**Kick-off: dual-arm wafer transfer robot**

Our dealers keep losing orders from builders of wafer sorters and tool front ends. These customers want one robot that takes a finished wafer out of a station and sets the next one in without turning away. We need a floor-mounted robot that lifts, turns and has two arms, each holding a wafer by suction, in clean air at normal pressure. Plan for 200 a year.

**Handling**
- Wafers: 300 mm across, 0.775 mm thick, 128 g, in slots at 10 mm pitch. Hands go straight in and out.
- Each wrist carries 3 kg, hand included, because dealers also fit other hands.
- Wafer centre reaches 480 mm in front of the turning axis. With the arms drawn back, nothing swings outside a 320 mm radius.
- Lift 300 mm at 500 mm/s; turn 340° at 340°/s; hands 1.3 m/s.
- Repeatability 0.1 mm. No wafer slips at 2 g.

**Installation**
- At most 820 mm tall with the lift down, 350 x 350 mm of floor without mating plugs, and 45 kg. Two people carry it.
- Bolts to the customers' frames: four M10 on 274 x 220 mm.
- The tool supplies 200 V for 1 kW of drives, 24 V, suction at -80 kPa and a 75 mm exhaust hose. The controller has its own cabinet.

**Safety and cleanliness**
- ISO 14644 class 3 at the wafer. Static charge must drain to earth.
- If power fails, the wafer stays held and the lift stays up.

**Service**
- Dealers' technicians change worn drive parts and the arms' cables on site with hand tools.

**Making**
We have our own machining, sheet metal, printing and clean assembly. Regular suppliers cast, forge, mould, extrude, grind, plate and coat.

## Design

## What the brief asks of each axis

The parts that ride on the lift come to about 27 kg with 3 kg at each wrist (estimate), so the lift holds 265 N. The worst pose has both arms stretched out to the rear, away from the guides. That tips the carriage with about 60 N m.

## Fitting a long reach into a small circle

| Choice | Taken | Alternative | Why it loses |
|---|---|---|---|
| Hand travel | Two folding arms | Two linear slides | 480 travel and a 100 carriage need a 580 rail. It fits the circle, but leaves a 480 slot under each wafer's path |
| Elbow and wrist | Belts from the shoulder | A motor in the elbow | 0.45 kg of motor and 0.70 kg of reducer on each arm, only to make a straight line that belts already give |
| Lift motor | Beside the screw | In line below it | Motor 135, shaft 30 and bearings 22 raise the screw by 137. The robot is then 872 tall, over the 820 limit |

Both links measure 167 between centres. The fixed shoulder pulley has 64 teeth and the elbow 32; the next belt runs from 24 teeth to 48. The elbow therefore turns twice as far as the shoulder, the wrist turns back, and the fork keeps its heading.

The shoulder works from 45° behind the cross line to 72° ahead. The wrist moves from 334 x sin 45° = 236 behind the axis to 334 x sin 72° = 318 ahead. The wafer lies 224 ahead of the wrist, so it reaches 542. Drawn back, the wrist end of the forearm swings at √(236² + 64.5²) + 38 = 283. Links of 200 at the same angles would swing at 328.

## Two wafers, one above the other

The shoulders stand side by side, 129 apart, yet both forks run on the middle line. The right wrist carries the lower fork on a plate. The left wrist carries the upper fork on a bracket that reaches round the lower wafer. The bracket's post stands 162 from the middle, which leaves a wafer 12. The lower wafer passes 4.4 below the upper fork's clamp.

Each fork is 3 thick, with rims 0.3 high. It sags about 0.3 under its wafer: 1.25 N at 162 from the clamp, counted as 42 wide all the way. With 10 kPa allowed for losses, three pads hold 410 mm² x 70 kPa = 29 N. At an assumed friction of 0.17 that resists 4.9 N sideways, or 3.9 g.

## Drives, axis by axis

| Axis | Needs | Has |
|---|---|---|
| Lift | 265 N to hold; 500 mm/s on a 10 mm lead = 3,000 rpm | 400 W motor: 680 N rated, 2,000 N peak |
| Turn | About 0.9 kg m² with arms out; full speed in 0.3 s takes 18 N m | 400 W through 50:1: 22 N m rated, 65 peak; reducer rated 39 |
| Shoulder | About 0.43 kg m² at mid-stroke; full speed in 0.25 s takes 7 N m | 100 W through 80:1: 7.8 N m rated, 23 peak |
| Elbow, wrist | Upper belt pulls 23 N m / 50.9 mm = 452 N at peak | Belt may pull 660 N |

Two size 15 rails guide the carriage on four blocks. The blocks stand 81 apart in height, so 60 N m puts 0.37 kN on each, against a rating of 11.4 kN. The lower buffers stop a runaway of 6 J, spinning screw and motor included, under the drive's 2 kN in 7 mm, which presses on the carriage with up to 2 x (6 + 14) / 0.007 = 5.7 kN. That is an estimate, to be tested.

## A still post through a turning shoulder

The upper belt needs a pulley that does not turn with the link. A 13.4 mm post rises through the reducer's 14 mm bore and is clamped in a vee on the drum's floor. At 23 N m its weakest section, the 11 mm square just above the vee, sees at most 92 MPa in torsion, counted as an 11 mm round with a 5 mm bore. Doubled for the notch, that is half of the 375 MPa at which this steel, tempered to a yield of 650 MPa, gives way in shear. It is 42CrMo4, because aluminium would twist three times as far. A 5 mm bore along it carries the suction.

## Keeping air and particles below the wafer

The lift tube is 150 across and runs in the top plate with a 1.5 gap, without a rubbing seal. Going down at full speed, it displaces 32 m³/h. The exhaust fan moves 120 m³/h in free air. Grille and hose must leave it more than those 32 for the gap to draw inward, which is to be measured. Elbows and wrists have labyrinths, and vents in the links let the fan draw on them.

## Pieces, materials, processes

At 200 robots a year, dies don't pay. Castings would still need every bearing and belt seat machined, so most pieces come from stock.

| Pieces | Material | Process and what it asks |
|---|---|---|
| Foot, backplate, top plate | Aluminium 6061-T6 | Milled; both rail seats in one set-up |
| Shell, rear panels | Aluminium 5052-H32, 2 mm | Laser; shell corners rolled to 18 |
| Cheeks, decks, bridge, brackets | 6061-T6 | Milled from block or plate |
| Lift tube and its ends, drum wall | 6061-T6 | Turned from tube or disc |
| Links, lids | 6061-T6 | Milled from solid; link walls 3, floor 4, inside corners 5.5 |
| Pulleys, joint sleeves | 6061-T6 | Turned; belt grooves milled |
| Shoulder posts, vees, stop dog | 42CrMo4, nickel plated | Turned or milled |
| Elbow and wrist posts, nuts, pins | Stainless 303 | Turned |
| Forks | 7075-T6, conductive black paint | Milled from 4 mm plate |
| Suction strips | 5052-H32, 0.5 mm | Laser, bonded over milled channels |
| Cable clamps, socket holders | PA12 | Nylon powder printing |
| Handles | Stainless 304 rod | Bent, feet milled |

Contact faces from fork to drum stay bare of anodising, so that charge drains to the earth lead.

**Bought:** servo motors, strain wave reducers, ball screw, rails, bearings, belts, rollers, valves, sensors, connectors and fan.

## Leads through a turning, lifting joint

A flat band loops from the frame to the carriage. From there, a service coil with plugs at both ends goes through a still liner in the turn reducer and up the lift tube. It has 3.5 turns at radius 50. Turning 170° each way winds it between 50 x 3.5/3.97 = 44 and 50 x 3.5/3.03 = 58, inside the tube's 71. Suction tubes lie still in the links, with rotary joints at shoulder and elbow and an O-ring at the wrist.

## Building and servicing it

1. Bolt the backplate to the foot, the rails to the backplate and the cheeks to the guide blocks.
2. Build the carriage with turn drive and ball screw, then mount it.
3. Add coil, lift motor, posts, shell and top plate.
4. Build the drum with shoulder drives and upper links, and lower it over the coil.
5. Plug in the coil through a 90 x 90 hatch in the tube.
6. Add belts, forearms and hands; then close the rear.

Eccentric rollers tension the arm belts from below, with the lids on. A shoulder motor's belt asks the most: the drum wall slides down and the reducer deck lifts with both arms on it.

## Check against the brief

| Target | Verdict |
|---|---|
| 300 mm wafers, 10 mm slots, straight path | Slots met: fork, rims and sag take 3.6 of the 10 - 0.775 = 9.2 between wafers. Path: straight but for the give of the shoulder post and the upper belt, see below |
| 3 kg at each wrist | Met by the drives for a load centred on the wrist; the joints are to be tested with longer hands. The thin forks themselves take one wafer each |
| Reach 480; swing radius 320 | Met: 542; 283 |
| Lift 300 mm, 500 mm/s | Met: 300, with 2 more to the buffers at each end; 3,000 rpm x 10 mm = 500 mm/s |
| Turn 340°, 340°/s | Met: 170° each way; 340°/s x 50 = 2,833 rpm of the motor's 3,000. Not met by the hard stops at 172°: they take the drum's 16 J, but the motor's peak torque adds 65 N m x 11 / 69.5 = 10 J, and its rotor more. They need larger buffers before release, then a test |
| Hands 1.3 m/s | Met: 334 mm x 3.93 rad/s = 1.31 m/s at mid-stroke |
| Repeatability 0.1 mm | To be tested |
| No slip at 2 g | 3.9 g calculated; friction to be tested |
| Height 820; floor 350 x 350 | Met: 735; 300 x 312 with the hose flange |
| 45 kg, two people | 35 to 39 kg estimated, to be weighed; one handle is designed for 390 N |
| Frame bolts, supplies, exhaust hose | Met: four holes of 11 on 274 x 220; flange for a 75 hose; inlets for 24 V and suction; motors total 1,000 W |
| Class 3; charge to earth | To be tested |
| Power failure | Missed. Wafer: held only while the tool's suction lasts, although the valves are open without current. Lift: the motor's brake holds it, unless the belt breaks |
| Field service | Each belt and the coil can be reached; to be tried with hand tools. How motors, reducers, ball screw and guides come out on site is still to be worked out |
| 200 a year | Processes suit it; not costed |

**Weak spots I don't accept**
- The only brake sits on the lift motor, so a broken lift belt lets the carriage sink. The belt pulls 185 N at peak and may pull 450. To spare hands under the drum, the screw itself must get a second spring-applied brake before release, one that also closes when the belt breaks under power. It has to hold 265 N x 0.010 / 2π = 0.42 N m, and to stop a carriage that is already falling. Still to be worked out are a brake for the 27 between steady block and top plate, where the backplate stands 23 from the screw's axis, and a sensor that notices when screw and motor no longer turn together.
- If the tool's suction fails, both forks let go. Before release, each arm needs its own check valve and reservoir ahead of its valve, because an empty fork would drain a shared one. Still to be worked out are the reservoirs' size, which follows from the leak at the pads, their place in the column, and a manifold with two galleries: its free end stands 13 from the motor bridge, and a fitting needs 16. How long they hold a wafer is to be tested. The model has neither these parts nor the second brake.

**Weak spots that stay open**
- A hard stop of an arm asks about 4 N of the wafer's 4.9 N grip (estimate). If the measured friction is under 4 / 29 = 0.14, the stop pads must get softer.
- The slim shoulder post twists 0.13° at rated torque, so at full reach the wafer strays 542 x sin 0.13° = 1.2 mm sideways while the arm accelerates or brakes that hard. The upper belt's stretch adds about 0.9 (estimate). Either the driver must brake more gently in the station, or the post needs a thicker shaft and a reducer with a wider bore, and the belt more width. The buyer must be asked how much side play the slots leave.

design.py (build123d, millimetres) builds the pieces and their assembly, and ends with product, the parts list, where each made piece names the folder of its shop programs. Part 1 of 5:

FILE: design.py
"""Dual-arm wafer transfer robot: lift, turn, and two belt-coupled arms with suction forks."""

import functools
import math

from build123d import *


# ---- Foot and column. The origin lies on the turning axis; the forks point to -y.
COLUMN_W, COLUMN_D, COLUMN_TOP = 250, 280, 517
COLUMN_R = 18  # the smallest corner that the rolls form in the shell
COLUMN_Y = -15  # the column's middle
FRONT, REAR = COLUMN_Y - COLUMN_D / 2, COLUMN_Y + COLUMN_D / 2
FOOT_W, FOOT_D, FOOT_T, FOOT_CLIP = 300, 290, 15, (23, 17)
ANCHOR_PITCH, ANCHOR_D, ANCHOR_SINK = (274, 220), 11, (20, 8)  # for M10 socket screws, ISO 4762
LEVELLER_STEP = 18  # M8 x 1 levelling threads on both sides of each anchor
TOP_T, TOP_SPIGOT = 12, 2
WELL_D, WELL_H = 214, 9  # the drum sinks into this well while the lower buffers give
TOP_Z = COLUMN_TOP - TOP_T
FRAME_H = TOP_Z - FOOT_T
SHEET_T, SHELL_HOLE = 2, 4
SHELL_H, SHELL_OPENING = FRAME_H + TOP_SPIGOT - 0.2, 170  # the opening at the rear
SHELL_SCREWS = [(x, z) for z in (21, 248, 467, 477) for x in (-5.5, 5.5)]  # heights above the foot
HANDLE_D, HANDLE_SPAN, HANDLE_LEG, HANDLE_LEAN, HANDLE_X = 16, 112, 51, 38, 109
HANDLE_BEND, HANDLE_SEAT = 16, 4

# ---- Frame and rear panels
BACK_W, BACK_T, BACK_SLOT = 212, 16, 1
BELT_WAY_W, BELT_WAY_H, BELT_WAY_T = 36, 28, 4  # lets the lift's belt past the flanges of the screw's pulley
BACK_Y = FRONT + SHEET_T + BACK_T  # its inner face
BACK_TOP_XS, BACK_FOOT_XS, BACK_DOWEL_XS = (-88, -39, 39, 88), (-95, -25, 25, 95), (-68, 68)
POST_W, POST_T, POST_X = 20, 15, 95
POST_Y = REAR - SHEET_T - POST_T / 2
PANEL_W, PANEL_H, COVER_H = 210, 235, 254
PANEL_Z, COVER_Z = FOOT_T + 1, FOOT_T + PANEL_H + 2
PANEL_ROWS, COVER_ROWS = (30, PANEL_H - 15), (15, COVER_H - 30)
REAR_ROWS = [PANEL_Z + v - FOOT_T for v in PANEL_ROWS] + [COVER_Z + v - FOOT_T for v in COVER_ROWS]
MOTOR_SOCKETS, SIGNAL_SOCKET, SOCKET_D, SOCKET_L = [(x, 26) for x in (-66, -33, 0, 66)], (33, 26), 20, 18
INLET_AT, EARTH_AT, FOOT_EARTH_AT, LUG_Z, LUG_T, SERRATED_T = (66, 60), (-50, 66), (-16.5, 78), SHEET_T + 3.7, 0.8, 0.5
SHELL_EARTH_AT, STUD_L = (80, 45), 10  # on the right wall: y, and height above the foot
FAN_AT, FAN_S, FAN_T, FAN_PITCH, FAN_HUB, DUCT_D, DUCT_L, DUCT_T = (0, 188), 80, 25, 71.5, 40, 75, 30, 3
GRILLE_W, GRILLE = 7, [(-28.5, 34), (-19, 56), (-9.5, 66), (0, 70), (9.5, 66), (19, 56), (28.5, 34)]  # height and length of each slot
BOARD_AT, BOARD_W, BOARD_H, BOARD_T, BOARD_PITCH, BOARD_LIFT = (10, 108), 110, 64, 1.6, (102, 56), 10
PLUGS = {"left home": (-39, -24), "right home": (-26.5, -24), "turn home": (-14, -24), "left valve": (-2.5, -24), "right valve": (7.5, -24), "left vacuum": (19, -24), "right vacuum": (31.5, -24),
         "fan": (-30, 24), "brake": (8, 24), "upper limit": (20.5, 24), "lower limit": (33, 24), "signals": (46, 0)}  # on the junction board

# ---- Round-tooth belts of 3 and 5 mm pitch. The grooves have the teeth's own width, so that the belts run without backlash.
# land: from the cords to the pulley's tips; back: behind the cords; tooth, height: of the belt's teeth; depth, tip, face: the grooves' depth, edge radius and length
BELT_3 = dict(pitch=3, width=9, land=0.38, back=0.8, tooth=1.8, height=1.17, depth=1.28, tip=0.3, face=10.5)
BELT_5 = dict(pitch=5, width=15, land=0.57, back=1.2, tooth=3.1, height=2.06, depth=2.16, tip=0.45, face=16.5)
MID_3, MID_5 = BELT_3["face"] / 2, BELT_5["face"] / 2  # the belt's middle above the lower end of the grooves
RIM_T, RIM_OVER, BLANK_OVER = 2.5, 4, 3  # a flange; what flange and blank have over the tips
HUB_L, FLANGE_T, SET_SCREW_Z, SHAFT_FLAT = 7.5, 1.2, 4.6, 0.5  # bought pulleys; those of 5 mm pitch have no hub
PULLEY_MID, LIFT_PULLEY_MID = HUB_L + FLANGE_T + MID_3, FLANGE_T + MID_5
KEYS, KEY_L = {10: (3, 1.8), 14: (5, 3)}, 16  # DIN 6885, by the shaft: the key's width and the depth of its seat
BELT_STRETCH = 0.0015  # of an arm belt under its tension: 230 N a run in the upper link, 70 N in the forearm
UPPER_ROLLER, FORE_ROLLER, ROLLER_BORE, PIN_HEAD = (30, 18), (22, 12), 10, 2.5  # diameter and length
ECCENTRIC, BUSH_D, BUSH_L, BUSH_FLANGE_D, BUSH_FLANGE = 2, 12, 10.5, 20, 3  # turned and locked from below the link

# ---- Servo motors: square, flange, pilot, pilot height, bolt circle, screw, shaft, shaft length, socket
SERVO_40 = dict(square=40, flange=5, pilot=30, pilot_h=2.5, circle=46, screw=4, shaft=8, shaft_l=25, shaft_grams=17, socket=12)
SERVO_60 = dict(square=60, flange=7, pilot=50, pilot_h=3, circle=70, screw=5, shaft=14, shaft_l=30, shaft_grams=60, socket=14)
LIFT_MOTOR_L, TURN_MOTOR_L, REACH_MOTOR_L, MOTOR_PLUG = 135, 90, 82, 10
MOTOR_KEY_Z = 18.5  # the key's middle, from the flange

# ---- Hollow strain wave units
WAVE_14 = dict(od=74, flange=7, circle=64, count=8, screw=3, body=54, depth=26, out_z=19, length=52.5, bore=14, shaft=18, out_d=45, out_circle=34, in_d=27, in_circle=20.5)
WAVE_25 = dict(od=115, flange=9, circle=102, count=12, screw=4, body=90, depth=27.5, out_z=21, length=55.5, bore=29, shaft=35, out_d=76, out_circle=57, in_d=42, in_circle=35.5)
TURN_RATIO, REACH_RATIO = 50, 80
WAVE_PILOT, INPUT_SEAT, INPUT_SINK = 0.7, 9, 5

# ---- Lift
STROKE, OVERRUN, LIMIT_AT = 300, 2, 1  # past each end of the stroke the limit sensor trips, and then the buffers are met
RAIL_X, RAIL_W, RAIL_L, RAIL_Z, RAIL_PITCH, RAIL_GRIP = 44, 15, 480, 260, 60, 9.7
RAIL_Y = BACK_Y - BACK_SLOT
RAIL_HOLES = [(k - 3.5) * RAIL_PITCH for k in range(8)]
BLOCK_W, BLOCK_H, BLOCK_L, BLOCK_PITCH, BLOCK_ZS = 34, 28, 39.4, 26, (79, 160)
SCREW_Y, SCREW_Z, SCREW_D, SCREW_L, SCREW_LEAD = -114, 65, 16, 400, 10
NUT_D, NUT_CIRCLE, NUT_ANGLES = 28, 38, (0, 45, 135, 180, 225, 315)
SUPPORT_W, SUPPORT_REACH, SUPPORT_XS, SUPPORT_SINK, SUPPORT_THREAD = 52, 18, (-20, 20), 5.5, 12.5
THRUST_PAIR, THRUST_PINCH = 16, 0.3  # two bearings 7001 stand out of their seat, so that the retainer clamps them
THRUST_Z, THRUST_H, THRUST_SCREWS = SCREW_Z - THRUST_PAIR + THRUST_PINCH, 20, [(x, y) for x in (-11, 11) for y in (-13.5, 13.5)]
STEADY_Z, STEADY_H, RETAINER_T = SCREW_Z + SCREW_L - 2, 15, 5
RETAINER_Z = SCREW_Z - THRUST_PAIR - RETAINER_T
LIFT_TEETH, LIFT_BELT, LIFT_PULLEY_Z, JOURNAL_D = 26, 67, FOOT_T + 4, 10
BELT_POCKET_W, BELT_POCKET_L, BELT_POCKET_H = 54, 195, 12  # in the foot: the belt stands in it, slides under the screw's pulley with 1 to spare, and rises over the flange
LIFT_C = (LIFT_BELT - LIFT_TEETH) * BELT_5["pitch"] / 2
LIFT_ANGLE = math.degrees(math.acos(92 / LIFT_C))
LIFT_MOTOR = (92, SCREW_Y + LIFT_C * math.sin(math.radians(LIFT_ANGLE)))
BRIDGE_L, BRIDGE_H, BRIDGE_T, BRIDGE_LEG = 103, 32, 6, 11
BRIDGE_SCREWS = [(x, y) for x in (0, 20) for y in (-46, 46)]
BUFFER_D, LOWER_BUFFER_L, UPPER_BUFFER_L, BUFFER_X = 16, 30, 25, 36  # the lower pair stops 6 J and the drive's peak force in 7; the well leaves it 9
SENSOR_L, SENSOR_GAP, SENSOR_ZS = 30, 0.8, (BLOCK_ZS[0] - BLOCK_L / 2 - LIMIT_AT, BLOCK_ZS[1] + STROKE + BLOCK_L / 2 + LIMIT_AT)  # they see the end of a guide block
HOLDER_X, HOLDER_W, HOLDER_D, HOLDER_H, HOLDER_PITCH, HOLDER_AXIS = 76, 12, 14, 24, 14, 8

# ---- Carriage and turn
CHEEK_Y, CHEEK_Z, CHEEK_T, RIB_T, RIB_L = RAIL_Y + BLOCK_H, FOOT_T + LOWER_BUFFER_L + OVERRUN, 16, 12, 75
CHEEK_H = TOP_Z - UPPER_BUFFER_L - OVERRUN - STROKE - CHEEK_Z
DECK_Z, DECK_T, DECK_R, DECK_HALF, TONGUE_HALF = 95, 15, 74, 59, 23.5
DECK_GAP, DECK_HOLE = 7, 7  # the deck stands clear of the cheeks and floats on its screws until the ball nut has found its screw's axis
DECK_TOP, DECK_FRONT = DECK_Z + DECK_T, CHEEK_Y + CHEEK_T + DECK_GAP
DECK_SCREW_YS, WING_Y, WING_T, WING_X, DECK_EARTH_AT, COIL_EARTH_AT = (-78, -65), -37, 15, -121, (-65, -10), (22, 62)
TURN_TEETH, TURN_BELT, TURN_ANGLE, TURN_PLATE_T, TURN_RANGE = 60, 138, 141, 6, 170
TURN_C = (TURN_BELT - TURN_TEETH) * BELT_3["pitch"] / 2
TURN_SLOTS = [(63, 0), (61, 20), (61, -20)]  # along and across the belt, between its runs
# A lug under the tube's floor meets a dog at 172 degrees each way. The dog slides between two buffers, which take 16 J in 11 with 3 kN.
LUG_R, LUG_H, LUG_ANGLE, TURN_HOME = 60, 6, 8, (0, -67)
STOP_Y, STOP_L, STOP_W, STOP_H, STOP_ROOF, STOP_WALL, STOP_SCREWS = 69.5, 114, 23, 13.5, 3, 2.5, [(-50, 0), (50, 0)]
DOG_L, DOG_NOSE, DOG_H, DOG_PLAY, DOG_TRAVEL, STOP_BUFFER = 26, (9, 10), 19.5, 0.2, 11, (30, 12, 10)
TUBE_D, TUBE_STOCK, TUBE_WALL, TUBE_SCREWS, END_FLANGE, END_H, END_BORE = 150, 142, 3, 6, 5, 17, 134  # the wall at its bored ends
TUBE_FLOOR_Z, TUBE_FLOOR_T = DECK_TOP + WAVE_25["out_z"] - WAVE_PILOT, WAVE_PILOT + 7
TUBE_HEAD_TOP, TUBE_SCREW_IN, TUBE_GAP = 521, 6, 1.5  # the fan draws its air through the gap
TUBE_Z = TUBE_FLOOR_Z + END_FLANGE
TUBE_L = TUBE_HEAD_TOP - END_FLANGE - TUBE_Z
# A flush hatch in the tube's rear opens on the drum's plugs, the coil's upper clamp and the arms' motors. Two bars inside carry its cover.
HATCH_W, HATCH_H, HATCH_Z, HATCH_R, HATCH_PLAY = 90, 90, 391, 6.5, 0.3
HATCH_BAR_H, HATCH_BAR_ANGLE, HATCH_SCREW_ANGLE, HATCH_SCREW_IN = 22, 44, 15, 6
# The liner stands still in the reducer's spinning bore. Its plate hangs under the turn's pulley on two spacers, one on each side of the belt.
LINER_D, LINER_BORE, LINER_FLANGE_D, LINER_FLANGE, LINER_CIRCLE, LINER_TOP = 27, 23, 42, 5, 34, 146
LINER_PLATE_T, LINER_LIP, LINER_BOSS, LINER_ARM, LINER_SPACER_L, LINER_POSTS = 8, 1.5, 26, 18, 30, [(-61, -30), (44, 41)]
LINER_PLATE_Z = DECK_Z - LINER_SPACER_L - LINER_PLATE_T

# ---- Harness and suction manifold
LEADS = {"right home": 3, "left home": 3, "right tube": 4, "left tube": 4, "earth": 2.4, "turn": 6, "left motor": 6, "right motor": 6, "turn home": 3}  # side by side in the flat band, from the outside in
BAND_X = -93
CLAMP_W, CLAMP_T, CLAMP_H, CLAMP_SCREWS, CLAMP_Z = 56, 10, 15, [(-23.5, 0), (23.5, 0)], 250
CLAMP_SQUEEZE = 0.2  # of each half on a cable
GUIDE_HALF, GUIDE_FOOT, GUIDE_WALL, GUIDE_T, GUIDE_L, GUIDE_SCREWS = 22, 20, 70, 2, 210, [(-9, -85), (-9, 85)]  # two angles keep the band's loop from the tube and the shell
GUIDE_Z = CLAMP_Z + CLAMP_H / 2 + GUIDE_L / 2
# The drum's leads are a service coil, a band of their own with plugs at both ends, heat-set as a helix. The turn winds its 1.1 m between radii of 44 and 58, and twists it by 25 degrees a metre; its cables are rated for 180.
COIL_LEADS = {name: LEADS[name] for name in ("left tube", "right tube", "earth", "left home", "right home", "left motor", "right motor")}  # side by side, from below
COIL_R, COIL_TURNS, COIL_Z, COIL_TOP, COIL_STEP, COIL_FRONT = 50, 3.5, 178, 360, 45, -46
COIL_CLAMP_W, COIL_CLAMP_T, COIL_SCREWS, COIL_FOOT_T, NUT_POCKET = 50, 8, [(-19.5, 0), (19.5, 0)], 4, (7.3, 3.5)
LINER_SPOTS = {"left tube": (-4, -6.5), "right tube": (-5.5, -2.2), "earth": (-0.5, 8.8), "left home": (-5.5, 2), "right home": (-4, 5.5), "left motor": (4, -3.2), "right motor": (4, 3.2)}
# Keyed circular connectors M12 and M8, IEC 61076-2: diameter, waist, thread, and the plug's length. A rack of two like holders catches the waists of sockets and tube unions.
BIG_PLUG, SMALL_PLUG = dict(d=15, waist=12, thread=12, length=30), dict(d=10, waist=7, thread=8, length=20)
SOCKET_COLLAR, SOCKET_END, SOCKET_NOSE, UNION_END, UNION_STOP = 9, 11, 7, 14, 2  # from the waist's middle, but for the nose
RACK_T, RACK_H, RACK_PLAY, RACK_END = 9, 10, 0.2, 8
CARRIAGE_ROWS, CARRIAGE_RACK_SCREWS, CARRIAGE_RACK_X = {"right motor": -59, "left motor": -41, "left tube": -20.5, "right tube": -9.5, "left home": 1.5, "right home": 12.5}, [(-50, 0), (20.5, 0)], -50
DRUM_ROWS, DRUM_RACK_SCREWS = {"right home": -27, "left home": -12, "earth": 0, "right tube": 12, "left tube": 27}, [(-19.5, 0), (19.5, 0)]
HANGER_X, HANGER_L, HANGER_TAB, HANGER_WINDOW, HANGER_SCREWS = 26, 116, 18, (36, 76), [(36, -12), (36, 12)]  # it holds the drum's sockets behind the hatch
MANIFOLD_AT, MANIFOLD_W, MANIFOLD_L, MANIFOLD_H = (66, 20), 24, 48, 20
VALVE_YS, VALVE_PORT, VALVE_SCREW, VALVE_H, GALLERY_Z, GALLERY_L, OUTLET_Z, PORT_THREAD = (-8, 8), 3.5, 9, 16, 14, 35, 7, 5.5
MANIFOLD_SCREWS = [(-6, -19), (-6, 19)]

# ---- Drum
DRUM_D, DRUM_Z, DRUM_TOP = 212, 519, 600
SHOULDER_X = 64.5
DRUM_BORE, DRUM_PLAY, FLOOR_Z, FLOOR_T, CAP_T = 207, 0.3, 520, 12, 4
WALL_SCREW_Z, WALL_SCREW_ANGLES = 526, (30, 90, 150)  # at the rear
FLOOR_TOP = FLOOR_Z + FLOOR_T
DRIVE_Z, DRIVE_T, DRIVE_D = 575, 10, 202  # the deck of the shoulder reducers
DRIVE_TOP = DRIVE_Z + DRIVE_T
CORNERS = [(1, 1), (-1, 1), (-1, -1), (1, -1)]
FLOOR_SCREWS, PILLARS, CAP_SCREWS = ([(a * r, b * r) for a, b in CORNERS] for r in (44, 62, 45))
PILLAR_D, PILLAR_SEAT, PILLAR_SINK, HOME_R = 14, 2, 5, 47
REACH_TEETH, REACH_BELT, REACH_PLATE_T, REACH_SLIDE = 40, 92, 5, 3
REACH_C = (REACH_BELT - REACH_TEETH) * BELT_3["pitch"] / 2
REACH_ANGLE = math.degrees(math.acos(SHOULDER_X / REACH_C))
REACH_MOTOR_Y = REACH_C * math.sin(math.radians(REACH_ANGLE))
REACH_SLOTS = [(a * 30, b * 12) for a, b in CORNERS]
ACCESS_D, DECK_WINDOW, CAP_HOLE = 10.5, 44, 70  # over the motor plates' screws; over the motors; round the reducers

# ---- Shoulder post. Its square end is clamped in a vee on the drum's floor; its flange carries the fixed pulley.
VEE_SEAT, VEE_H, VEE_W, VEE_L, VEE_GAP, VEE_CAP_W, VEE_CAP_L = 3, 11, 60, 23, 1, 37, 18
VEE_Z, VEE_SINK, VEE_SCREWS, VEE_CLAMPS = FLOOR_TOP - VEE_SEAT, 6.5, [(-10, -23), (-10, 23)], [(-12.5, VEE_H / 2), (12.5, VEE_H / 2)]
ANCHOR_SHAFT, ANCHOR_SQUARE, ANCHOR_FLANGE_D, ANCHOR_FLANGE, ANCHOR_CIRCLE, ANCHOR_PILOT, ANCHOR_TOP, TAIL_HOLE = 13.4, 11, 44, 5, 34, 16, 631, 10
SHOULDER_BORE, SHOULDER_OD, SHOULDER_W, SHOULDER_BEARING_Z = 15, 24, 5, 607  # bearing 6802: tight on the post, free to slide in the link
AIR_BORE, AIR_THREAD = 5, 7  # the posts carry the suction, between M6 ports

# ---- Arms. Heights count from each link's underside.
LINK, POSE = 167, 37.5  # between centres; the upper link's angle behind the cross line
ELBOW_X, ELBOW_Y = SHOULDER_X + LINK * math.cos(math.radians(POSE)), LINK * math.sin(math.radians(POSE))
WRIST_Y = 2 * ELBOW_Y
REACH_RANGE = (-7.5, 109.5)  # of the shoulders; positive stretches the arm
UPPER_Z, UPPER_H, UPPER_R0, UPPER_R1, UPPER_KINK, UPPER_HUB, UPPER_OVAL = 608, 40, 62.5, 41, 73, 7, 22
FORE_Z, FORE_H, FORE_R0, FORE_R1, FORE_HUB, FORE_OVAL = 655, 30, 39, 38, 6, 22
BEVEL, OVAL_H, LID_RIM = 1.5, 2, 2
LINK_WALL, LINK_FLOOR, LID_PLUG, LOBE_R, BOSS_R, HUB_RECESS = 3, 4, 5, 5, 12.5, 3
UPPER_LID_SCREWS = [(73, 55), (73, -55), (150, 37.5), (150, -37.5)]  # their lobes leave the belt 9 all round the elbow sleeve's flange
FORE_LID_SCREWS = [(75, 32), (75, -32), (135, 31.5), (135, -31.5)]
LID_GRIP = 15.5
WRIST_BOSS, SKIRT_D, SKIRT_H, MAZE_GAP = 3, 57, 3.5, 0.5  # the hub's skirt runs in the boss on the forearm's lid, as a labyrinth
COLLAR_BORE, COLLAR_D, COLLAR_H, ELBOW_HOLE = 63, 71, 3.5, 58  # the upper lid's collar runs in a groove under the forearm, as a labyrinth
SHOULDER_VENTS, ELBOW_VENTS = (5, 64, 4), (2.5, 57.2, 6)  # size, circle and number of the holes through which the fan draws on the links
ARC_R, ARC_W, ARC_H, ARC_OVERRUN, STOP_PIN = 55, 9, 8, 3, (8, 32)  # a hardened pin in a padded slot under each hub stops the shoulder
STOP_PAD_W, STOP_PAD_L, STOP_PAD_ROOM, STOP_PAD_SEAT = 8, 40, 10, 3  # a strip with room to swell; its glued far end reaches so many degrees into the slot's round end
HOME_TRACK_W, HOME_TRACK_H = 12, 3  # a groove keeps the hub out of the home sensor's range, and the home pin stands in it

# ---- Inside the arms
SHOULDER_TEETH, ELBOW_SLEEVE_TEETH, UPPER_BELT, UPPER_ROLLER_X = 64, 32, 118, 92  # 5 mm pitch
ELBOW_TEETH, WRIST_SLEEVE_TEETH, FORE_BELT, FORE_ROLLER_X = 24, 48, 148, 105  # 3 mm pitch
ELBOW_SLEEVE_Z, WRIST_SLEEVE_Z = 622, 667
SLEEVE_D, SLEEVE_CIRCLE, ELBOW_SLEEVE_H, WRIST_SLEEVE_H, ELBOW_GAP, WRIST_GAP = 52, 45, 30, 23.5, 9, 3
JOINT_BORE, JOINT_OD, JOINT_W, RING_SHOULDER = 25, 37, 7, 28.5  # bearing 6805
# Each spacer is ground to suit, within 0.005: to its own sleeve's shoulder as measured, less what the inner rings of its two bearings give under 200 N. The four stay together as a set.
PRELOAD = 0.1  # the spacer is on average so much shorter than the sleeve's shoulder, and the nut draws the inner rings in
SPACER_STOCK = 0.15  # turning leaves it on each face of a spacer, for grinding
POST_FOOT_D, POST_FOOT_H, POST_CIRCLE, POST_SEAT, POST_BORE, LOCK_D, LOCK_H = 44, 8, 34, 3, 16, 31, 5
ELBOW_POST_Z, WRIST_POST_Z = UPPER_Z + POST_SEAT, FORE_Z + POST_SEAT
POST_BORE_H, POST_SLOT = 25, 7
ELBOW_PULLEY_Z, ELBOW_SPIGOT, ELBOW_SPIGOT_L = WRIST_SLEEVE_Z + MID_3 - PULLEY_MID, 14, 12
SHOULDER_RIM, SHOULDER_WEB, SHOULDER_DISH = 1.5, 5.5, 88
SHOULDER_PULLEY_Z = ELBOW_SLEEVE_Z - SHOULDER_RIM
NOTCH_D, NOTCH_H = 3.4, 3
TAIL_L, SWIVEL_AXIS, SWIVEL_REACH = 9, 10.8, 14  # a hose tail; the hose tail of a swivel elbow
GLAND_BORE, GLAND_ROOT, GLAND_W, GLAND_Z, GLAND_TOP = 8.5, 6, 2, 693.7, 696  # the wrist post's nipple turns in the hub, on an O-ring 6 x 1.5

# ---- Hands
HUB_D, HUB_Z, HUB_PILOT, HUB_CIRCLE, JACK_CIRCLE = 64, 689, 1.5, 27, 42
PIVOT_D, PIVOT_H = 14, 0.3  # three screws and three jack screws tilt the hand on this pad, to level its fork
HUB_GRIP, HUB_SLOT, HUB_SINK = 4, 3.2, 7.5  # the hub turns on slots through more than one tooth of its sleeve, to aim its fork
AIM_COUNT, AIM_START, KEY_WAY = 3, 60, 3.4  # the hub's screws hold 15 N m; a key reaches them through slots in the hand
HAND_PIN, HAND_PIN_CIRCLE, HAND_PIN_IN = (3, 8), 55, 2.5  # two dowels bring the hand back to its aim within 0.1 at the wafer, and are short enough to let it tilt
PLATE_Z, PLATE_T = 708, 6  # the right wrist's plate
BRACKET_Z, BRACKET_T, BRACKET_X, BRACKET_POST_T, BAR_Z, BAR_T = 699, 7, -175, 13, 729, 6
BRACKET_POST_X, BRACKET_KINK, BRACKET_PLUG_X = BRACKET_X + BRACKET_POST_T / 2, -113, -124
POST_NOTCH, POST_NOTCH_Z = (3, 4), 716  # across the post's inner face: depth and height; its middle
ROOT_Y, ROOT_L, ROOT_W, GRIP_W, GRIP_T = 157, 32, 83, 92, 3.5
ROOT_SCREWS = [(a * 34.5, b * 10) for a, b in CORNERS]
FORK_T, FORK_W, FORK_L, NECK_W, NECK_L, FLARE_L, THROAT_R, THROAT_Y = 3, 118, 215, 42, 127, 185, 49, -213
PADS, PAD_PORTS = [(0, -154, 0), (54, -200, 90), (-54, -200, 90)], [(0, -154), (54, -192), (-54, -192)]  # suction pads: place and heading
PAD_L, PAD_W, PAD_RIM, PAD_H, WAFER_Y = 24, 6, 1, 0.3, -178  # the wafer lies on their rims alone; 410 mm2 hold it with 29 N at 70 kPa
LOWER_PIN, UPPER_PIN, FORK_PIN_IN = (-20, 8), (22, -8), 3.2  # each fork fits its own hand only, and one way up
STRIP_W, STRIP_T, STRIP_SEAT, CHANNEL_W, CHANNEL_H, FORK_CHANNEL_H, PORT_D = 7, 0.5, 0.6, 3, 3.5, 1.5, 2.5  # suction channels; a strip and its glue stay below the face
SEAL_D, SEAL_GAP = 6.1, 0.8  # room of an O-ring 4 x 1
SEAL_SINK = SEAL_GAP - STRIP_SEAT + STRIP_T  # its seat, where it bears on a strip
PLATE_CHANNEL = [(0, 0), (-SHOULDER_X, ROOT_Y - WRIST_Y)]
BRACKET_CHANNEL = [(0, 0), (BRACKET_PLUG_X + SHOULDER_X, ROOT_Y + 5 - WRIST_Y), (BRACKET_POST_X + SHOULDER_X, ROOT_Y - WRIST_Y)]
BAR_CHANNEL = [(0, 0), (BRACKET_POST_X, 0)]
FORK_CHANNELS = [[(0, 0), PAD_PORTS[0]], [PAD_PORTS[0], (30, -159), PAD_PORTS[1]], [PAD_PORTS[0], (-30, -159), PAD_PORTS[2]]]

# ---- Metric threads, ISO 4762 and ISO 10642 heads, ISO 273 clearance holes
THREAD_PITCH = {2: 0.4, 3: 0.5, 4: 0.7, 5: 0.8, 6: 1, 8: 1}
CLEAR = {2: 2.4, 3: 3.4, 4: 4.5, 5: 5.5, 6: 6.6}
HEAD = {2: 3.8, 3: 5.5, 4: 7, 5: 8.5, 6: 10}
SINK = {3: 6.5, 4: 8, 5: 10, 6: 11}
KEY = {2: 1.5, 3: 2.5, 4: 3, 5: 4, 6: 5}
SUNK_HEAD = 2.24
FIT, WIDE_FIT, PRESS = 0.04, 0.12, 0.02  # comes off a spigot that slips into its seat; off a vee block, or a spigot in the lift tube or a wrist hub; off the seat of a pressed pin or ring
LOW, HIGH = (Align.CENTER, Align.CENTER, Align.MIN), (Align.CENTER, Align.CENTER, Align.MAX)
FLIP = Rot(180, 0, 0)


# ================================================================ Places and features
# A place is a location whose z points out of the face: a hole and its screw share it.

def polar(r, angle):
    return r * math.cos(math.radians(angle)), r * math.sin(math.radians(angle))


def ring(d, count, start=0, at=(0, 0)):
    return [(at[0] + x, at[1] + y) for x, y in (polar(d / 2, start + 360 * k / count) for k in range(count))]


def turned_by(points, angle):
    c, s = polar(1, angle)
    return [(x * c - y * s, x * s + y * c) for x, y in points]


def above(points, z):
    return [Pos(x, y, z) for x, y in points]


def below(points, z):
    return [Pos(x, y, z) * FLIP for x, y in points]


def behind(points, y):
    return [Pos(x, y, z) * Rot(-90, 0, 0) for x, z in points]


def before(points, y):
    return [Pos(x, y, z) * Rot(90, 0, 0) for x, z in points]


def beside(points, x, side):
    return [Pos(x, y, z) * Rot(0, 90 * side, 0) for y, z in points]


def around(d, z, count):
    return [Rot(0, 0, 360 * k / count) * Pos(d / 2, 0, z) * Rot(0, 90, 0) for k in range(count)]


def deeper(places, by):
    return [place * Pos(0, 0, -by) for place in places]


def on(frames, places):
    return [frame * place for frame in (frames if isinstance(frames, list) else [frames]) for place in places]


def disc(d, z0, z1, at=((0, 0),), mode=Mode.ADD):
    with Locations(*above(at, z0)):
        Cylinder(d / 2, z1 - z0, align=LOW, mode=mode)


def prism(outline, z0, z1, mode=Mode.ADD):
    extrude(outline.moved(Pos(0, 0, z0)), amount=z1 - z0, dir=(0, 0, 1), mode=mode)


def drill(places, d, depth):
    with Locations(*places):
        Cylinder(d / 2, depth, align=HIGH, mode=Mode.SUBTRACT)


def tap_blind(places, m, depth, spare=2):
    """A blind thread; its core hole runs on by some pitches."""
    drill(places, m, depth)
    drill(places, m - THREAD_PITCH[m], depth + spare * THREAD_PITCH[m])


def ream_blind(places, d, depth):
    """A reamed hole; its pilot runs on past the reamer."""
    drill(places, d, depth)
    drill(places, round(d - 0.2, 1), depth + 1)


def counterbore(places, m, sink, depth):
    drill(places, CLEAR[m], depth)
    drill(places, SINK[m], sink)


def countersink(places, m, depth, d=None):
    drill(places, d or CLEAR[m], depth)
    with Locations(*places):
        Cone(m / 2, SUNK_HEAD * m / 2, (SUNK_HEAD - 1) * m / 2, align=HIGH, mode=Mode.SUBTRACT)


def lead_in(places, d, size=0.5):
    with Locations(*places):
        Cone(d / 2, d / 2 + size, size, align=HIGH, mode=Mode.SUBTRACT)


def lathe(profile):
    """A solid of revolution about z from (diameter, z, chamfer) corners."""
    with BuildSketch(Plane.XZ) as section:
        with BuildLine():
            Polyline([(d / 2, z) for d, z in chamfered(profile)], close=True)
        make_face()
    revolve(section.sketch, Axis.Z)


def chamfered(profile):
    corners = []
    for k, (d, z, *size) in enumerate(profile):
        for other in (profile[k - 1], profile[(k + 1) % len(profile)]) if size else ():
            step = size[0] / math.hypot((other[0] - d) / 2, other[1] - z)
            corners.append((d + (other[0] - d) * step, z + (other[1] - z) * step))
        if not size:
            corners.append((d, z))
    return corners


def polygon(*corners, mode=Mode.ADD):
    area = sum(a[0] * b[1] - a[1] * b[0] for a, b in zip(corners, corners[1:] + corners[:1]))
    Polygon(*(corners if area > 0 else corners[::-1]), align=None, mode=mode)


def hollow_corners(sketch):
    """The corners of an outline at which a cutter leaves its radius."""
    face = sketch.faces()[0]
    inside = lambda v: sum(face.is_inside((v.X + x, v.Y + y, 0)) for x, y in ring(0.4, 24, 3))
    return [v for v in face.vertices() if inside(v) > 13]


def tangent(point, r, side):
    """Where a line from the point touches the circle of radius r about the origin."""
    return polar(r, math.degrees(math.atan2(point[1], point[0]) + side * math.acos(r / math.hypot(*point))))


def track(lines, width):
    with BuildSketch() as band:
        for line in lines:
            for a, b in zip(line, line[1:]):
                middle = ((a[0] + b[0]) / 2, (a[1] + b[1]) / 2)
                SlotCenterPoint(middle, b, width)
    return band.sketch


def pitch_r(belt, teeth):
    return teeth * belt["pitch"] / (2 * math.pi)


def tip_d(belt, teeth):
    return round(2 * (pitch_r(belt, teeth) - belt["land"]), 2)


def groove_centres(belt, teeth):
    """Radii of the centres of a groove and of its rounded edges, and the angle between them."""
    tip, r = tip_d(belt, teeth) / 2, belt["tooth"] / 2
    groove, edge = tip - belt["depth"] + r, tip - belt["tip"]
    return groove, edge, math.degrees(math.acos((groove**2 + edge**2 - (r + belt["tip"]) ** 2) / (2 * groove * edge)))


def cut_teeth(belt, teeth, z):
    """Leaves the teeth standing in a blank, from z upward; a groove lies on +x."""
    tip, (groove, edge, angle), pitch = tip_d(belt, teeth) / 2, groove_centres(belt, teeth), 360 / teeth
    share = belt["tooth"] / (belt["tooth"] + 2 * belt["tip"])
    x, y = polar(edge, angle)
    x, y = groove + (x - groove) * share, y * share  # where the edge runs into the groove
    with BuildSketch() as waste:
        Circle(tip + RIM_OVER / 2 - 0.1)
        with BuildLine():
            for k in range(teeth):
                a, b, root, c, d, e = turned_by([polar(tip, -angle), (x, -y), (tip - belt["depth"], 0), (x, y), polar(tip, angle), polar(tip, pitch - angle)], k * pitch)
                RadiusArc(a, b, -belt["tip"])
                ThreePointArc(b, root, c)
                RadiusArc(c, d, -belt["tip"])
                RadiusArc(d, e, -tip)
        make_face(mode=Mode.SUBTRACT)
    prism(waste.sketch, z, z + belt["face"], Mode.SUBTRACT)


def in_mesh(teeth, heading):
    """Of the six ways to screw a pulley on, the one that turns a groove to this heading."""
    return min(range(-120, 240, 60), key=lambda turn: (round(abs(math.remainder(heading - turn, 360 / teeth)), 3), abs(turn)))


def key_place(shaft, z):
    return around(shaft - 2 * KEYS[shaft][1], z, 1)[0]


def servo_holes(servo):
    return ring(servo["circle"], 4, 45)


def wave_holes(wave):
    return ring(wave["circle"], wave["count"], 180 / wave["count"])


def wave_input_z(wave):
    return wave["out_z"] + 1 - wave["length"]


# ================================================================ Foot and column

BACK_MID = BACK_Y - BACK_T / 2
POSTS = [(-POST_X, POST_Y), (POST_X, POST_Y)]
FOOT_SCREWS = [(x, BACK_MID) for x in BACK_FOOT_XS] + POSTS
TOP_SCREWS = [(x, BACK_MID) for x in BACK_TOP_XS] + POSTS
LOWER_BUFFERS, UPPER_BUFFERS = ([(side * x, CHEEK_Y + CHEEK_T / 2) for side in (-1, 1)] for x in (BUFFER_X, RAIL_X + BLOCK_W / 2 - BUFFER_D / 2))  # the lower pair rides on the cheeks, out of the belt's way
HANDLE_FEET = [(0, -HANDLE_SPAN / 2), (0, HANDLE_SPAN / 2)]
REAR_SCREWS = [(x, z) for x in (-POST_X, POST_X) for z in REAR_ROWS]


def make_foot():
    x, rear, (clip_x, clip_y) = FOOT_W / 2, FRONT + FOOT_D, FOOT_CLIP
    anchors = [(a * ANCHOR_PITCH[0] / 2, FRONT + FOOT_D / 2 + b * ANCHOR_PITCH[1] / 2) for a, b in CORNERS]
    with BuildPart() as foot:
        with BuildSketch():
            polygon((x - clip_x, FRONT), (x, FRONT + clip_y), (x, rear - clip_y), (x - clip_x, rear), (clip_x - x, rear), (-x, rear - clip_y), (-x, FRONT + clip_y), (clip_x - x, FRONT))
        extrude(amount=FOOT_T)
        drill(above(anchors, FOOT_T), ANCHOR_D, FOOT_T)
        drill(above(anchors, FOOT_T), *ANCHOR_SINK)
        drill(above([(u, v + step) for u, v in anchors for step in (-LEVELLER_STEP, LEVELLER_STEP)], FOOT_T), 8, FOOT_T)
        counterbore(below(FOOT_SCREWS, 0), 6, 7, FOOT_T)
        ream_blind(above([(u, BACK_MID) for u in BACK_DOWEL_XS], FOOT_T), 5 - PRESS, 8)
        with BuildSketch(Plane.XY.offset(FOOT_T)):
            with Locations((0, SCREW_Y + (BELT_POCKET_L - BELT_POCKET_W) / 2)):
                SlotOverall(BELT_POCKET_L, BELT_POCKET_W, rotation=90)
        extrude(amount=-BELT_POCKET_H, mode=Mode.SUBTRACT)
        tap_blind(on(Pos(*LIFT_MOTOR), above(BRIDGE_SCREWS, FOOT_T)), 5, 9)
        tap_blind(on(Pos(*MANIFOLD_AT), above(MANIFOLD_SCREWS, FOOT_T)) + above([FOOT_EARTH_AT], FOOT_T), 4, 11.2)
    return foot.part


SUPPORTS = [(THRUST_Z + THRUST_H / 2 - FOOT_T, THRUST_H), (STEADY_Z + STEADY_H / 2 - FOOT_T, STEADY_H)]
SUPPORT_SCREWS = before([(x, z) for x in SUPPORT_XS for z, _ in SUPPORTS], -BACK_T)
BACK_DOWELS = below([(x, -BACK_T / 2) for x in BACK_DOWEL_XS], 0)
BACK_THREADS = [  # places, size and depth
    (behind([(x, RAIL_Z + z - FOOT_T) for x in (-RAIL_X, RAIL_X) for z in RAIL_HOLES], -BACK_SLOT), 4, 9),
    (behind([(HOLDER_X, z + side * HOLDER_PITCH / 2 - FOOT_T) for z in SENSOR_ZS for side in (-1, 1)] + [(BAND_X + CLAMP_SCREWS[1][0], CLAMP_Z - FOOT_T)], 0), 4, 12.2),
    (behind([(BAND_X + side * x, GUIDE_Z + z - FOOT_T) for side in (-1, 1) for x, z in GUIDE_SCREWS], 0), 3, 7),
    (before(SHELL_SCREWS, -BACK_T), 3, 8),
    (above([(x, -BACK_T / 2) for x in BACK_TOP_XS], FRAME_H) + below([(x, -BACK_T / 2) for x in BACK_FOOT_XS], 0), 6, 15)]


def make_backplate():
    """Its inner face lies on y = 0, its lower end on z = 0."""
    with BuildPart() as plate:
        Box(BACK_W, BACK_T, FRAME_H, align=(Align.CENTER, Align.MAX, Align.MIN))
        with BuildSketch(Plane.XZ):
            with Locations((-RAIL_X, FRAME_H / 2), (RAIL_X, FRAME_H / 2)):
                Rectangle(RAIL_W + 0.1, FRAME_H)
            for z, height in SUPPORTS:
                with Locations((0, z)):
                    Rectangle(2 * RAIL_X, height + 0.1)
        extrude(amount=BACK_SLOT, mode=Mode.SUBTRACT)
        with BuildSketch(Plane.XZ):
            RectangleRounded(BELT_WAY_W, 2 * BELT_WAY_H, 4)
        extrude(amount=BELT_WAY_T, mode=Mode.SUBTRACT)
        counterbore(SUPPORT_SCREWS, 5, SUPPORT_SINK, BACK_T)
        for threads in BACK_THREADS:
            tap_blind(*threads)
        drill(BACK_DOWELS, 5 + PRESS, 10)
    return plate.part


def make_frame_post():
    with BuildPart() as post:
        Box(POST_W, POST_T, FRAME_H, align=LOW)
        tap_blind(above([(0, 0)], FRAME_H) + below([(0, 0)], 0), 6, 15)
        tap_blind(behind([(0, z) for z in REAR_ROWS], POST_T / 2), 4, 10)
    return post.part


def make_top_plate():
    step = SHEET_T + 0.2
    with BuildPart() as plate:
        with BuildSketch(Plane.XY.offset(TOP_SPIGOT)):
            with Locations((0, COLUMN_Y)):
                RectangleRounded(COLUMN_W, COLUMN_D, COLUMN_R)
        extrude(amount=TOP_T - TOP_SPIGOT)
        with BuildSketch():
            with Locations((0, COLUMN_Y)):
                RectangleRounded(COLUMN_W - 2 * step, COLUMN_D - 2 * step, COLUMN_R - step)
        extrude(amount=TOP_SPIGOT)
        disc(TUBE_D + 2 * TUBE_GAP, 0, TOP_T, mode=Mode.SUBTRACT)
        disc(WELL_D, TOP_T - WELL_H, TOP_T, mode=Mode.SUBTRACT)
        lead_in(above([(0, 0)], TOP_T - WELL_H), TUBE_D + 2 * TUBE_GAP, 1)
        countersink(above(TOP_SCREWS, TOP_T), 6, TOP_T)
        drill(on([Pos(x, COLUMN_Y) for x in (-HANDLE_X, HANDLE_X)], above(HANDLE_FEET, TOP_T)), 5, TOP_T)
        tap_blind(below(UPPER_BUFFERS, 0), 4, 7.2)
    return plate.part


def make_column_shell():
    with BuildPart() as shell:
        with BuildSketch():
            with Locations((0, COLUMN_Y)):
                RectangleRounded(COLUMN_W, COLUMN_D, COLUMN_R)
                RectangleRounded(COLUMN_W - 2 * SHEET_T, COLUMN_D - 2 * SHEET_T, COLUMN_R - SHEET_T, mode=Mode.SUBTRACT)
            with Locations((0, REAR)):
                Rectangle(SHELL_OPENING, 4 * SHEET_T, mode=Mode.SUBTRACT)
        extrude(amount=SHELL_H)
        countersink(before(SHELL_SCREWS, FRONT), 3, SHEET_T, SHELL_HOLE)
        drill(behind(REAR_SCREWS, REAR), CLEAR[5], SHEET_T)
        drill(beside([SHELL_EARTH_AT], COLUMN_W / 2, 1), 4, SHEET_T)
    return shell.part


def make_rear_cover():
    with BuildPart() as cover:
        with BuildSketch():
            RectangleRounded(PANEL_W, COVER_H, 3, align=(Align.CENTER, Align.MIN))
            with Locations(*[(x, y) for x in (-POST_X, POST_X) for y in COVER_ROWS]):
                Circle(CLEAR[4] / 2, mode=Mode.SUBTRACT)
        extrude(amount=SHEET_T)
    return cover.part


FAN_HOLES = [(FAN_AT[0] + a * FAN_PITCH / 2, FAN_AT[1] + b * FAN_PITCH / 2) for a, b in CORNERS]
BOARD_HOLES = [(a * BOARD_PITCH[0] / 2, b * BOARD_PITCH[1] / 2) for a, b in CORNERS]


def make_connector_panel():
    with BuildPart() as panel:
        with BuildSketch():
            RectangleRounded(PANEL_W, PANEL_H, 3, align=(Align.CENTER, Align.MIN))
            for y, length in GRILLE:
                with Locations((FAN_AT[0], FAN_AT[1] + y)):
                    SlotOverall(length, GRILLE_W, mode=Mode.SUBTRACT)
        extrude(amount=SHEET_T)
        drill(above([(x, y) for x in (-POST_X, POST_X) for y in PANEL_ROWS] + FAN_HOLES + [EARTH_AT], SHEET_T), CLEAR[4], SHEET_T)
        drill(above(MOTOR_SOCKETS + [SIGNAL_SOCKET], SHEET_T), SOCKET_D + 0.3, SHEET_T)
        drill(above([INLET_AT], SHEET_T), 12.3, SHEET_T)
        drill(on(Pos(*BOARD_AT), above(BOARD_HOLES, SHEET_T)), 4.2, SHEET_T)
    return panel.part


def make_handle():
    """It stands on z = 0 and leans to +x."""
    lean, half = Rot(0, HANDLE_LEAN, 0), HANDLE_SPAN / 2
    with BuildPart() as handle:
        with BuildLine() as path:
            corners = [(lean * Pos(0, y, z)).position for y, z in ((-half, -10), (-half, HANDLE_LEG), (half, HANDLE_LEG), (half, -10))]
            FilletPolyline(corners, radius=HANDLE_BEND)
        with BuildSketch(Plane(lean * Pos(0, -half, -10))):
            Circle(HANDLE_D / 2)
        sweep(path=path.line)
        split(bisect_by=Plane.XY)
        counterbore(above(HANDLE_FEET, 24), 5, 24 - HANDLE_SEAT, 24)
    return handle.part


# ================================================================ Lift

def support_outline():
    with BuildSketch() as outline:
        with Locations((0, SUPPORT_REACH)):
            Rectangle(SUPPORT_W, SUPPORT_REACH + SCREW_Y - RAIL_Y, align=(Align.CENTER, Align.MAX))
    return outline.sketch


def make_thrust_block():
    with BuildPart() as block:
        prism(support_outline(), 0, THRUST_H)
        disc(23, 0, THRUST_H, mode=Mode.SUBTRACT)
        disc(28, 0, THRUST_PAIR - THRUST_PINCH, mode=Mode.SUBTRACT)
        lead_in(below([(0, 0)], 0), 28)
        tap_blind(below(THRUST_SCREWS, 0), 3, 8)
        tap_blind(before([(x, THRUST_H / 2) for x in SUPPORT_XS], RAIL_Y - SCREW_Y), 5, SUPPORT_THREAD)
    return block.part


def retainer_outline():
    with BuildSketch() as outline:
        RectangleRounded(36, 39, 4)
        Circle(11.5, mode=Mode.SUBTRACT)
    return outline.sketch


def make_thrust_retainer():
    with BuildPart() as retainer:
        prism(retainer_outline(), 0, RETAINER_T)
        drill(above(THRUST_SCREWS, RETAINER_T), CLEAR[3], RETAINER_T)
    return retainer.part


def make_steady_block():
    with BuildPart() as block:
        prism(support_outline(), 0, STEADY_H)
        disc(26, 0, STEADY_H, mode=Mode.SUBTRACT)  # bearing 6000, free to slide
        lead_in(below([(0, 0)], 0), 26)
        tap_blind(before([(x, STEADY_H / 2) for x in SUPPORT_XS], RAIL_Y - SCREW_Y), 5, SUPPORT_THREAD)
    return block.part


def make_motor_bridge():
    with BuildPart() as bridge:
        Box(SERVO_60["square"], BRIDGE_L, BRIDGE_H, align=LOW)
        Box(SERVO_60["square"], BRIDGE_L - 2 * BRIDGE_LEG, BRIDGE_H - BRIDGE_T, align=LOW, mode=Mode.SUBTRACT)
        disc(SERVO_60["pilot"], 0, BRIDGE_H, mode=Mode.SUBTRACT)
        lead_in(above([(0, 0)], BRIDGE_H), SERVO_60["pilot"])
        drill(above(servo_holes(SERVO_60), BRIDGE_H), 5, BRIDGE_T)
        drill(above(BRIDGE_SCREWS, BRIDGE_H), 7, BRIDGE_H)  # wide, to tension the belt
    return bridge.part


def make_sensor_holder():
    with BuildPart() as holder:
        Box(HOLDER_W, HOLDER_D, HOLDER_H, align=(Align.CENTER, Align.MIN, Align.CENTER))
        drill(beside([(HOLDER_AXIS, 0)], HOLDER_W / 2, 1), 5, HOLDER_W)  # M5 x 0.5
        drill(behind([(0, side * HOLDER_PITCH / 2) for side in (-1, 1)], HOLDER_D), CLEAR[4], HOLDER_D)
    return holder.part


def lanes(leads):
    """The places of leads that lie side by side, from their band's middle."""
    sizes = list(leads.values())
    return {name: sum(sizes[:k]) + (d - sum(sizes)) / 2 for k, (name, d) in enumerate(leads.items())}


LANES, COIL_LANES = lanes(LEADS), lanes(COIL_LEADS)


def clamp_half(leads, width, thickness, screws):
    """The band runs along z, through y = 0."""
    with BuildPart() as clamp:
        with BuildSketch():
            Rectangle(width, thickness, align=(Align.CENTER, Align.MIN))
            for name, x in lanes(leads).items():
                with Locations((x, 0)):
                    Rectangle(leads[name], leads[name] - 2 * CLAMP_SQUEEZE, mode=Mode.SUBTRACT)
        extrude(amount=CLAMP_H / 2, both=True)
        drill(behind(screws, thickness), CLEAR[4], thickness)
    return clamp.part

def make_harness_clamp():
    return clamp_half(LEADS, CLAMP_W, CLAMP_T, CLAMP_SCREWS)


def make_coil_clamp():
    return clamp_half(COIL_LEADS, COIL_CLAMP_W, COIL_CLAMP_T, COIL_SCREWS)


def coil_jaw(x, z, side):
    """A clamp's half across the coil at x, with its lanes one above the other and its back toward this side."""
    return Location(Plane((x, 0, z), (0, 0, 1), (0, side, 0)))


def make_coil_foot():
    """It lies on the liner's flange; its post is the inner half of the coil's lower clamp."""
    with BuildPart() as foot:
        disc(LINER_FLANGE_D, 0, COIL_FOOT_T)
        Box(COIL_R, CLAMP_H, COIL_FOOT_T, align=(Align.MIN, Align.CENTER, Align.MIN))
        with Locations((COIL_R, 0)):
            Box(COIL_CLAMP_T, CLAMP_H, COIL_Z - LINER_TOP - COIL_CLAMP_W / 2, align=(Align.MAX, Align.CENTER, Align.MIN))
        with Locations(coil_jaw(COIL_R, COIL_Z - LINER_TOP, -1)):
            add(make_coil_clamp())
        disc(LINER_D + 0.3, 0, COIL_FOOT_T, mode=Mode.SUBTRACT)
        drill(above(LINER_SCREWS, COIL_FOOT_T), CLEAR[3], COIL_FOOT_T)
    return foot.part


def make_coil_saddle():
    """The outer half of the coil's upper clamp. Its back lies in the tube's bore; two nuts in pockets make studs of its screws."""
    depth = TUBE_STOCK / 2 - COIL_R
    with BuildPart() as saddle:
        add(clamp_half(COIL_LEADS, COIL_CLAMP_W, depth, COIL_SCREWS))
        with Locations((0, -COIL_R)):
            Cylinder(TUBE_STOCK / 2, COIL_CLAMP_W, rotation=(0, 90, 0), mode=Mode.INTERSECT)
        with BuildSketch(Plane.XZ):
            with Locations(*COIL_SCREWS):
                RegularPolygon(NUT_POCKET[0] / 2, 6, major_radius=False)
        extrude(amount=-NUT_POCKET[1], mode=Mode.SUBTRACT)
    return saddle.part


def plug_size(name):
    return BIG_PLUG if name.endswith("motor") else SMALL_PLUG


def rack_half(rows, screws):
    """The sockets lie along z, through y = 0."""
    places = [*rows.values(), *[x for x, _ in screws]]
    low, high = min(places) - RACK_END, max(places) + RACK_END
    with BuildPart() as rack:
        with BuildSketch():
            with Locations((low, 0)):
                Rectangle(high - low, RACK_T, align=Align.MIN)
            for name, x in rows.items():
                with Locations((x, 0)):
                    Circle((plug_size(name)["waist"] + RACK_PLAY) / 2, mode=Mode.SUBTRACT)
        extrude(amount=RACK_H / 2, both=True)
        drill(behind(screws, RACK_T), CLEAR[4], RACK_T)
    return rack.part


def make_carriage_socket_holder():
    return rack_half(CARRIAGE_ROWS, CARRIAGE_RACK_SCREWS)


def make_drum_socket_holder():
    return rack_half(DRUM_ROWS, DRUM_RACK_SCREWS)


def make_band_guide():
    """An angle with its foot on y = 0; the band's middle lies on x = 0."""
    with BuildPart() as guide:
        with BuildSketch():
            with Locations((-GUIDE_HALF, 0)):
                Rectangle(GUIDE_FOOT, GUIDE_T, align=Align.MIN)
                Rectangle(GUIDE_T, GUIDE_WALL, align=Align.MIN)
        extrude(amount=GUIDE_L / 2, both=True)
        drill(behind(GUIDE_SCREWS, GUIDE_T), CLEAR[3], GUIDE_T)
    return guide.part


HANGER_RACK_Z = RACK_H / 2 - HANGER_L


def make_harness_hanger():
    """Its tab lies against the drum's floor at z = 0."""
    with BuildPart() as hanger:
        with BuildSketch(Plane.XZ) as section:
            x, end = HANGER_X + SHEET_T, HANGER_X + HANGER_TAB
            polygon((HANGER_X, -HANGER_L), (x, -HANGER_L), (x, -SHEET_T), (end, -SHEET_T), (end, 0), (HANGER_X, 0))
            for corner, radius in (((x, -SHEET_T), SHEET_T), ((HANGER_X, 0), 2 * SHEET_T)):
                fillet(section.vertices().sort_by_distance(corner)[0], radius)
        extrude(amount=CLAMP_W / 2, both=True)
        with BuildSketch(Plane.YZ.offset(HANGER_X)):
            with Locations((0, -HANGER_L / 2)):
                RectangleRounded(*HANGER_WINDOW, 8)
        extrude(amount=SHEET_T, mode=Mode.SUBTRACT)
        drill(above(HANGER_SCREWS, 0) + beside([(y, HANGER_RACK_Z) for y, _ in DRUM_RACK_SCREWS], x, 1), CLEAR[4], SHEET_T)
    return hanger.part


def make_manifold():
    with BuildPart() as block:
        Box(MANIFOLD_W, MANIFOLD_L, MANIFOLD_H, align=LOW)
        gallery = behind([(VALVE_PORT, GALLERY_Z)], MANIFOLD_L / 2)
        drill(gallery, 4.2, GALLERY_L)
        drill(gallery, 5, PORT_THREAD)
        for side in (-1, 1):  # filter on one side, vacuum sensor on the other
            outlets = beside([(y, OUTLET_Z) for y in VALVE_YS], side * MANIFOLD_W / 2, side)
            drill(outlets, 4.2, MANIFOLD_W)
            drill(outlets, 5, PORT_THREAD)
        drill(above([(VALVE_PORT, y) for y in VALVE_YS], MANIFOLD_H), PORT_D, MANIFOLD_H - GALLERY_Z)
        drill(above([(-VALVE_PORT, y) for y in VALVE_YS], MANIFOLD_H), PORT_D, MANIFOLD_H - OUTLET_Z)
        tap_blind(above([(x, y) for x in (-VALVE_SCREW, VALVE_SCREW) for y in VALVE_YS], MANIFOLD_H), 2, 5)
        drill(above(MANIFOLD_SCREWS, MANIFOLD_H), CLEAR[4], MANIFOLD_H)
    return block.part


def make_junction_board():
    with BuildPart() as board:
        Box(BOARD_W, BOARD_H, BOARD_T, align=LOW)
        drill(above(BOARD_HOLES, BOARD_T), 3.2, BOARD_T)
    return board.part


# ================================================================ Carriage and turn

BLOCK_HOLES = [(a * BLOCK_PITCH / 2, b * BLOCK_PITCH / 2) for a, b in CORNERS]
CHEEK_SCREWS = [(x, z + centre - CHEEK_Z) for centre in BLOCK_ZS for x, z in BLOCK_HOLES]
CHEEK_BUFFERS = below([(side * (RAIL_X - BUFFER_X), CHEEK_T / 2) for side in (-1, 1)], 0)  # for the right or the left cheek
DECK_SCREWS = [(x, y) for x in (-RAIL_X, RAIL_X) for y in DECK_SCREW_YS]
NUT_HOLES = [polar(NUT_CIRCLE / 2, angle) for angle in NUT_ANGLES]
TURN_MOTOR = polar(TURN_C, TURN_ANGLE)
WING_SCREWS = before([(BAND_X + x, DECK_T / 2) for x, _ in CLAMP_SCREWS], WING_Y)


def make_cheek():
    """Its face on the guide blocks lies on y = 0; the deck rests on its rib."""
    ledge = DECK_Z - CHEEK_Z
    with BuildPart() as cheek:
        Box(BLOCK_W, CHEEK_T, CHEEK_H, align=(Align.CENTER, Align.MIN, Align.MIN))
        with BuildSketch(Plane.YZ) as rib:
            polygon((0, 0), (CHEEK_T, 0), (RIB_L, ledge - 10), (RIB_L, ledge), (CHEEK_T, ledge), (CHEEK_T, CHEEK_H), (0, CHEEK_H))
            fillet(rib.vertices().sort_by_distance((CHEEK_T, ledge))[0], DECK_GAP - 0.7)
        extrude(amount=RIB_T / 2, both=True)
        drill(behind(CHEEK_SCREWS, CHEEK_T), CLEAR[4], CHEEK_T)
        tap_blind(above([(0, y - CHEEK_Y) for y in DECK_SCREW_YS], ledge), 6, 14)
        tap_blind(CHEEK_BUFFERS, 4, 8)
    return cheek.part


def make_carriage_deck():
    with BuildPart() as deck:
        with BuildSketch() as outline:
            Circle(DECK_R)
            polygon((-DECK_R, WING_Y), (-DECK_R, DECK_FRONT), (0, DECK_FRONT), (0, WING_Y), mode=Mode.SUBTRACT)
            polygon((-DECK_HALF, 0), (-DECK_HALF, DECK_FRONT), (DECK_HALF, DECK_FRONT), (DECK_HALF, 0))
            polygon((-TONGUE_HALF, 0), (-TONGUE_HALF, BACK_Y + 2), (TONGUE_HALF, BACK_Y + 2), (TONGUE_HALF, 0))
            polygon((0, WING_Y), (WING_X, WING_Y), (WING_X, WING_Y + WING_T), (0, WING_Y + WING_T))
            Rectangle(STOP_L, STOP_Y + STOP_W / 2, align=(Align.CENTER, Align.MIN))
            fillet(hollow_corners(outline), 3.5)
        extrude(amount=DECK_T)
        for at, d in (((0, 0), WAVE_25["body"]), ((0, SCREW_Y), NUT_D)):
            disc(d, 0, DECK_T, [at], Mode.SUBTRACT)
            lead_in(above([at], DECK_T) + below([at], 0), d)
        drill(above(wave_holes(WAVE_25), DECK_T), 4, DECK_T)
        drill(on(Pos(0, SCREW_Y), above(NUT_HOLES, DECK_T)), 5, DECK_T)
        drill(above(turned_by(TURN_SLOTS, TURN_ANGLE), DECK_T), 5, DECK_T)
        drill(on(Pos(0, STOP_Y), above(STOP_SCREWS, DECK_T)), 6, DECK_T)
        drill(above([TURN_HOME], DECK_T), 5, DECK_T)  # M5 x 0.5 for the home sensor
        drill(above([DECK_EARTH_AT, COIL_EARTH_AT], DECK_T), 4, DECK_T)
        drill(above(LINER_POSTS, DECK_T), 5, DECK_T)
        drill(above(DECK_SCREWS, DECK_T), DECK_HOLE, DECK_T)
        drill(above(DECK_SCREWS, DECK_T), SINK[6], 6.5)
        tap_blind(WING_SCREWS, 4, 11.2)
    return deck.part


STOP_ROOM = (DOG_L + 2 * STOP_BUFFER[0], STOP_W - 2 * STOP_WALL, STOP_H - STOP_ROOF)


def make_stop_housing():
    """It holds the dog and its buffers down on the deck."""
    with BuildPart() as housing:
        Box(STOP_L, STOP_W, STOP_H, align=LOW)
        with BuildSketch():
            RectangleRounded(*STOP_ROOM[:2], 2.5)
        extrude(amount=STOP_ROOM[2], mode=Mode.SUBTRACT)
        with BuildSketch():
            RectangleRounded(DOG_NOSE[0] + 2 * DOG_TRAVEL + 5, DOG_NOSE[1] + 2 * DOG_PLAY, 2.5)
        extrude(amount=STOP_H, mode=Mode.SUBTRACT)
        drill(above(STOP_SCREWS, STOP_H), CLEAR[6], STOP_H)
    return housing.part


def make_stop_dog():
    with BuildPart() as dog:
        Box(DOG_L, STOP_ROOM[1] - DOG_PLAY, STOP_ROOM[2] - DOG_PLAY, align=LOW)
        Box(*DOG_NOSE, DOG_H, align=LOW)
    return dog.part
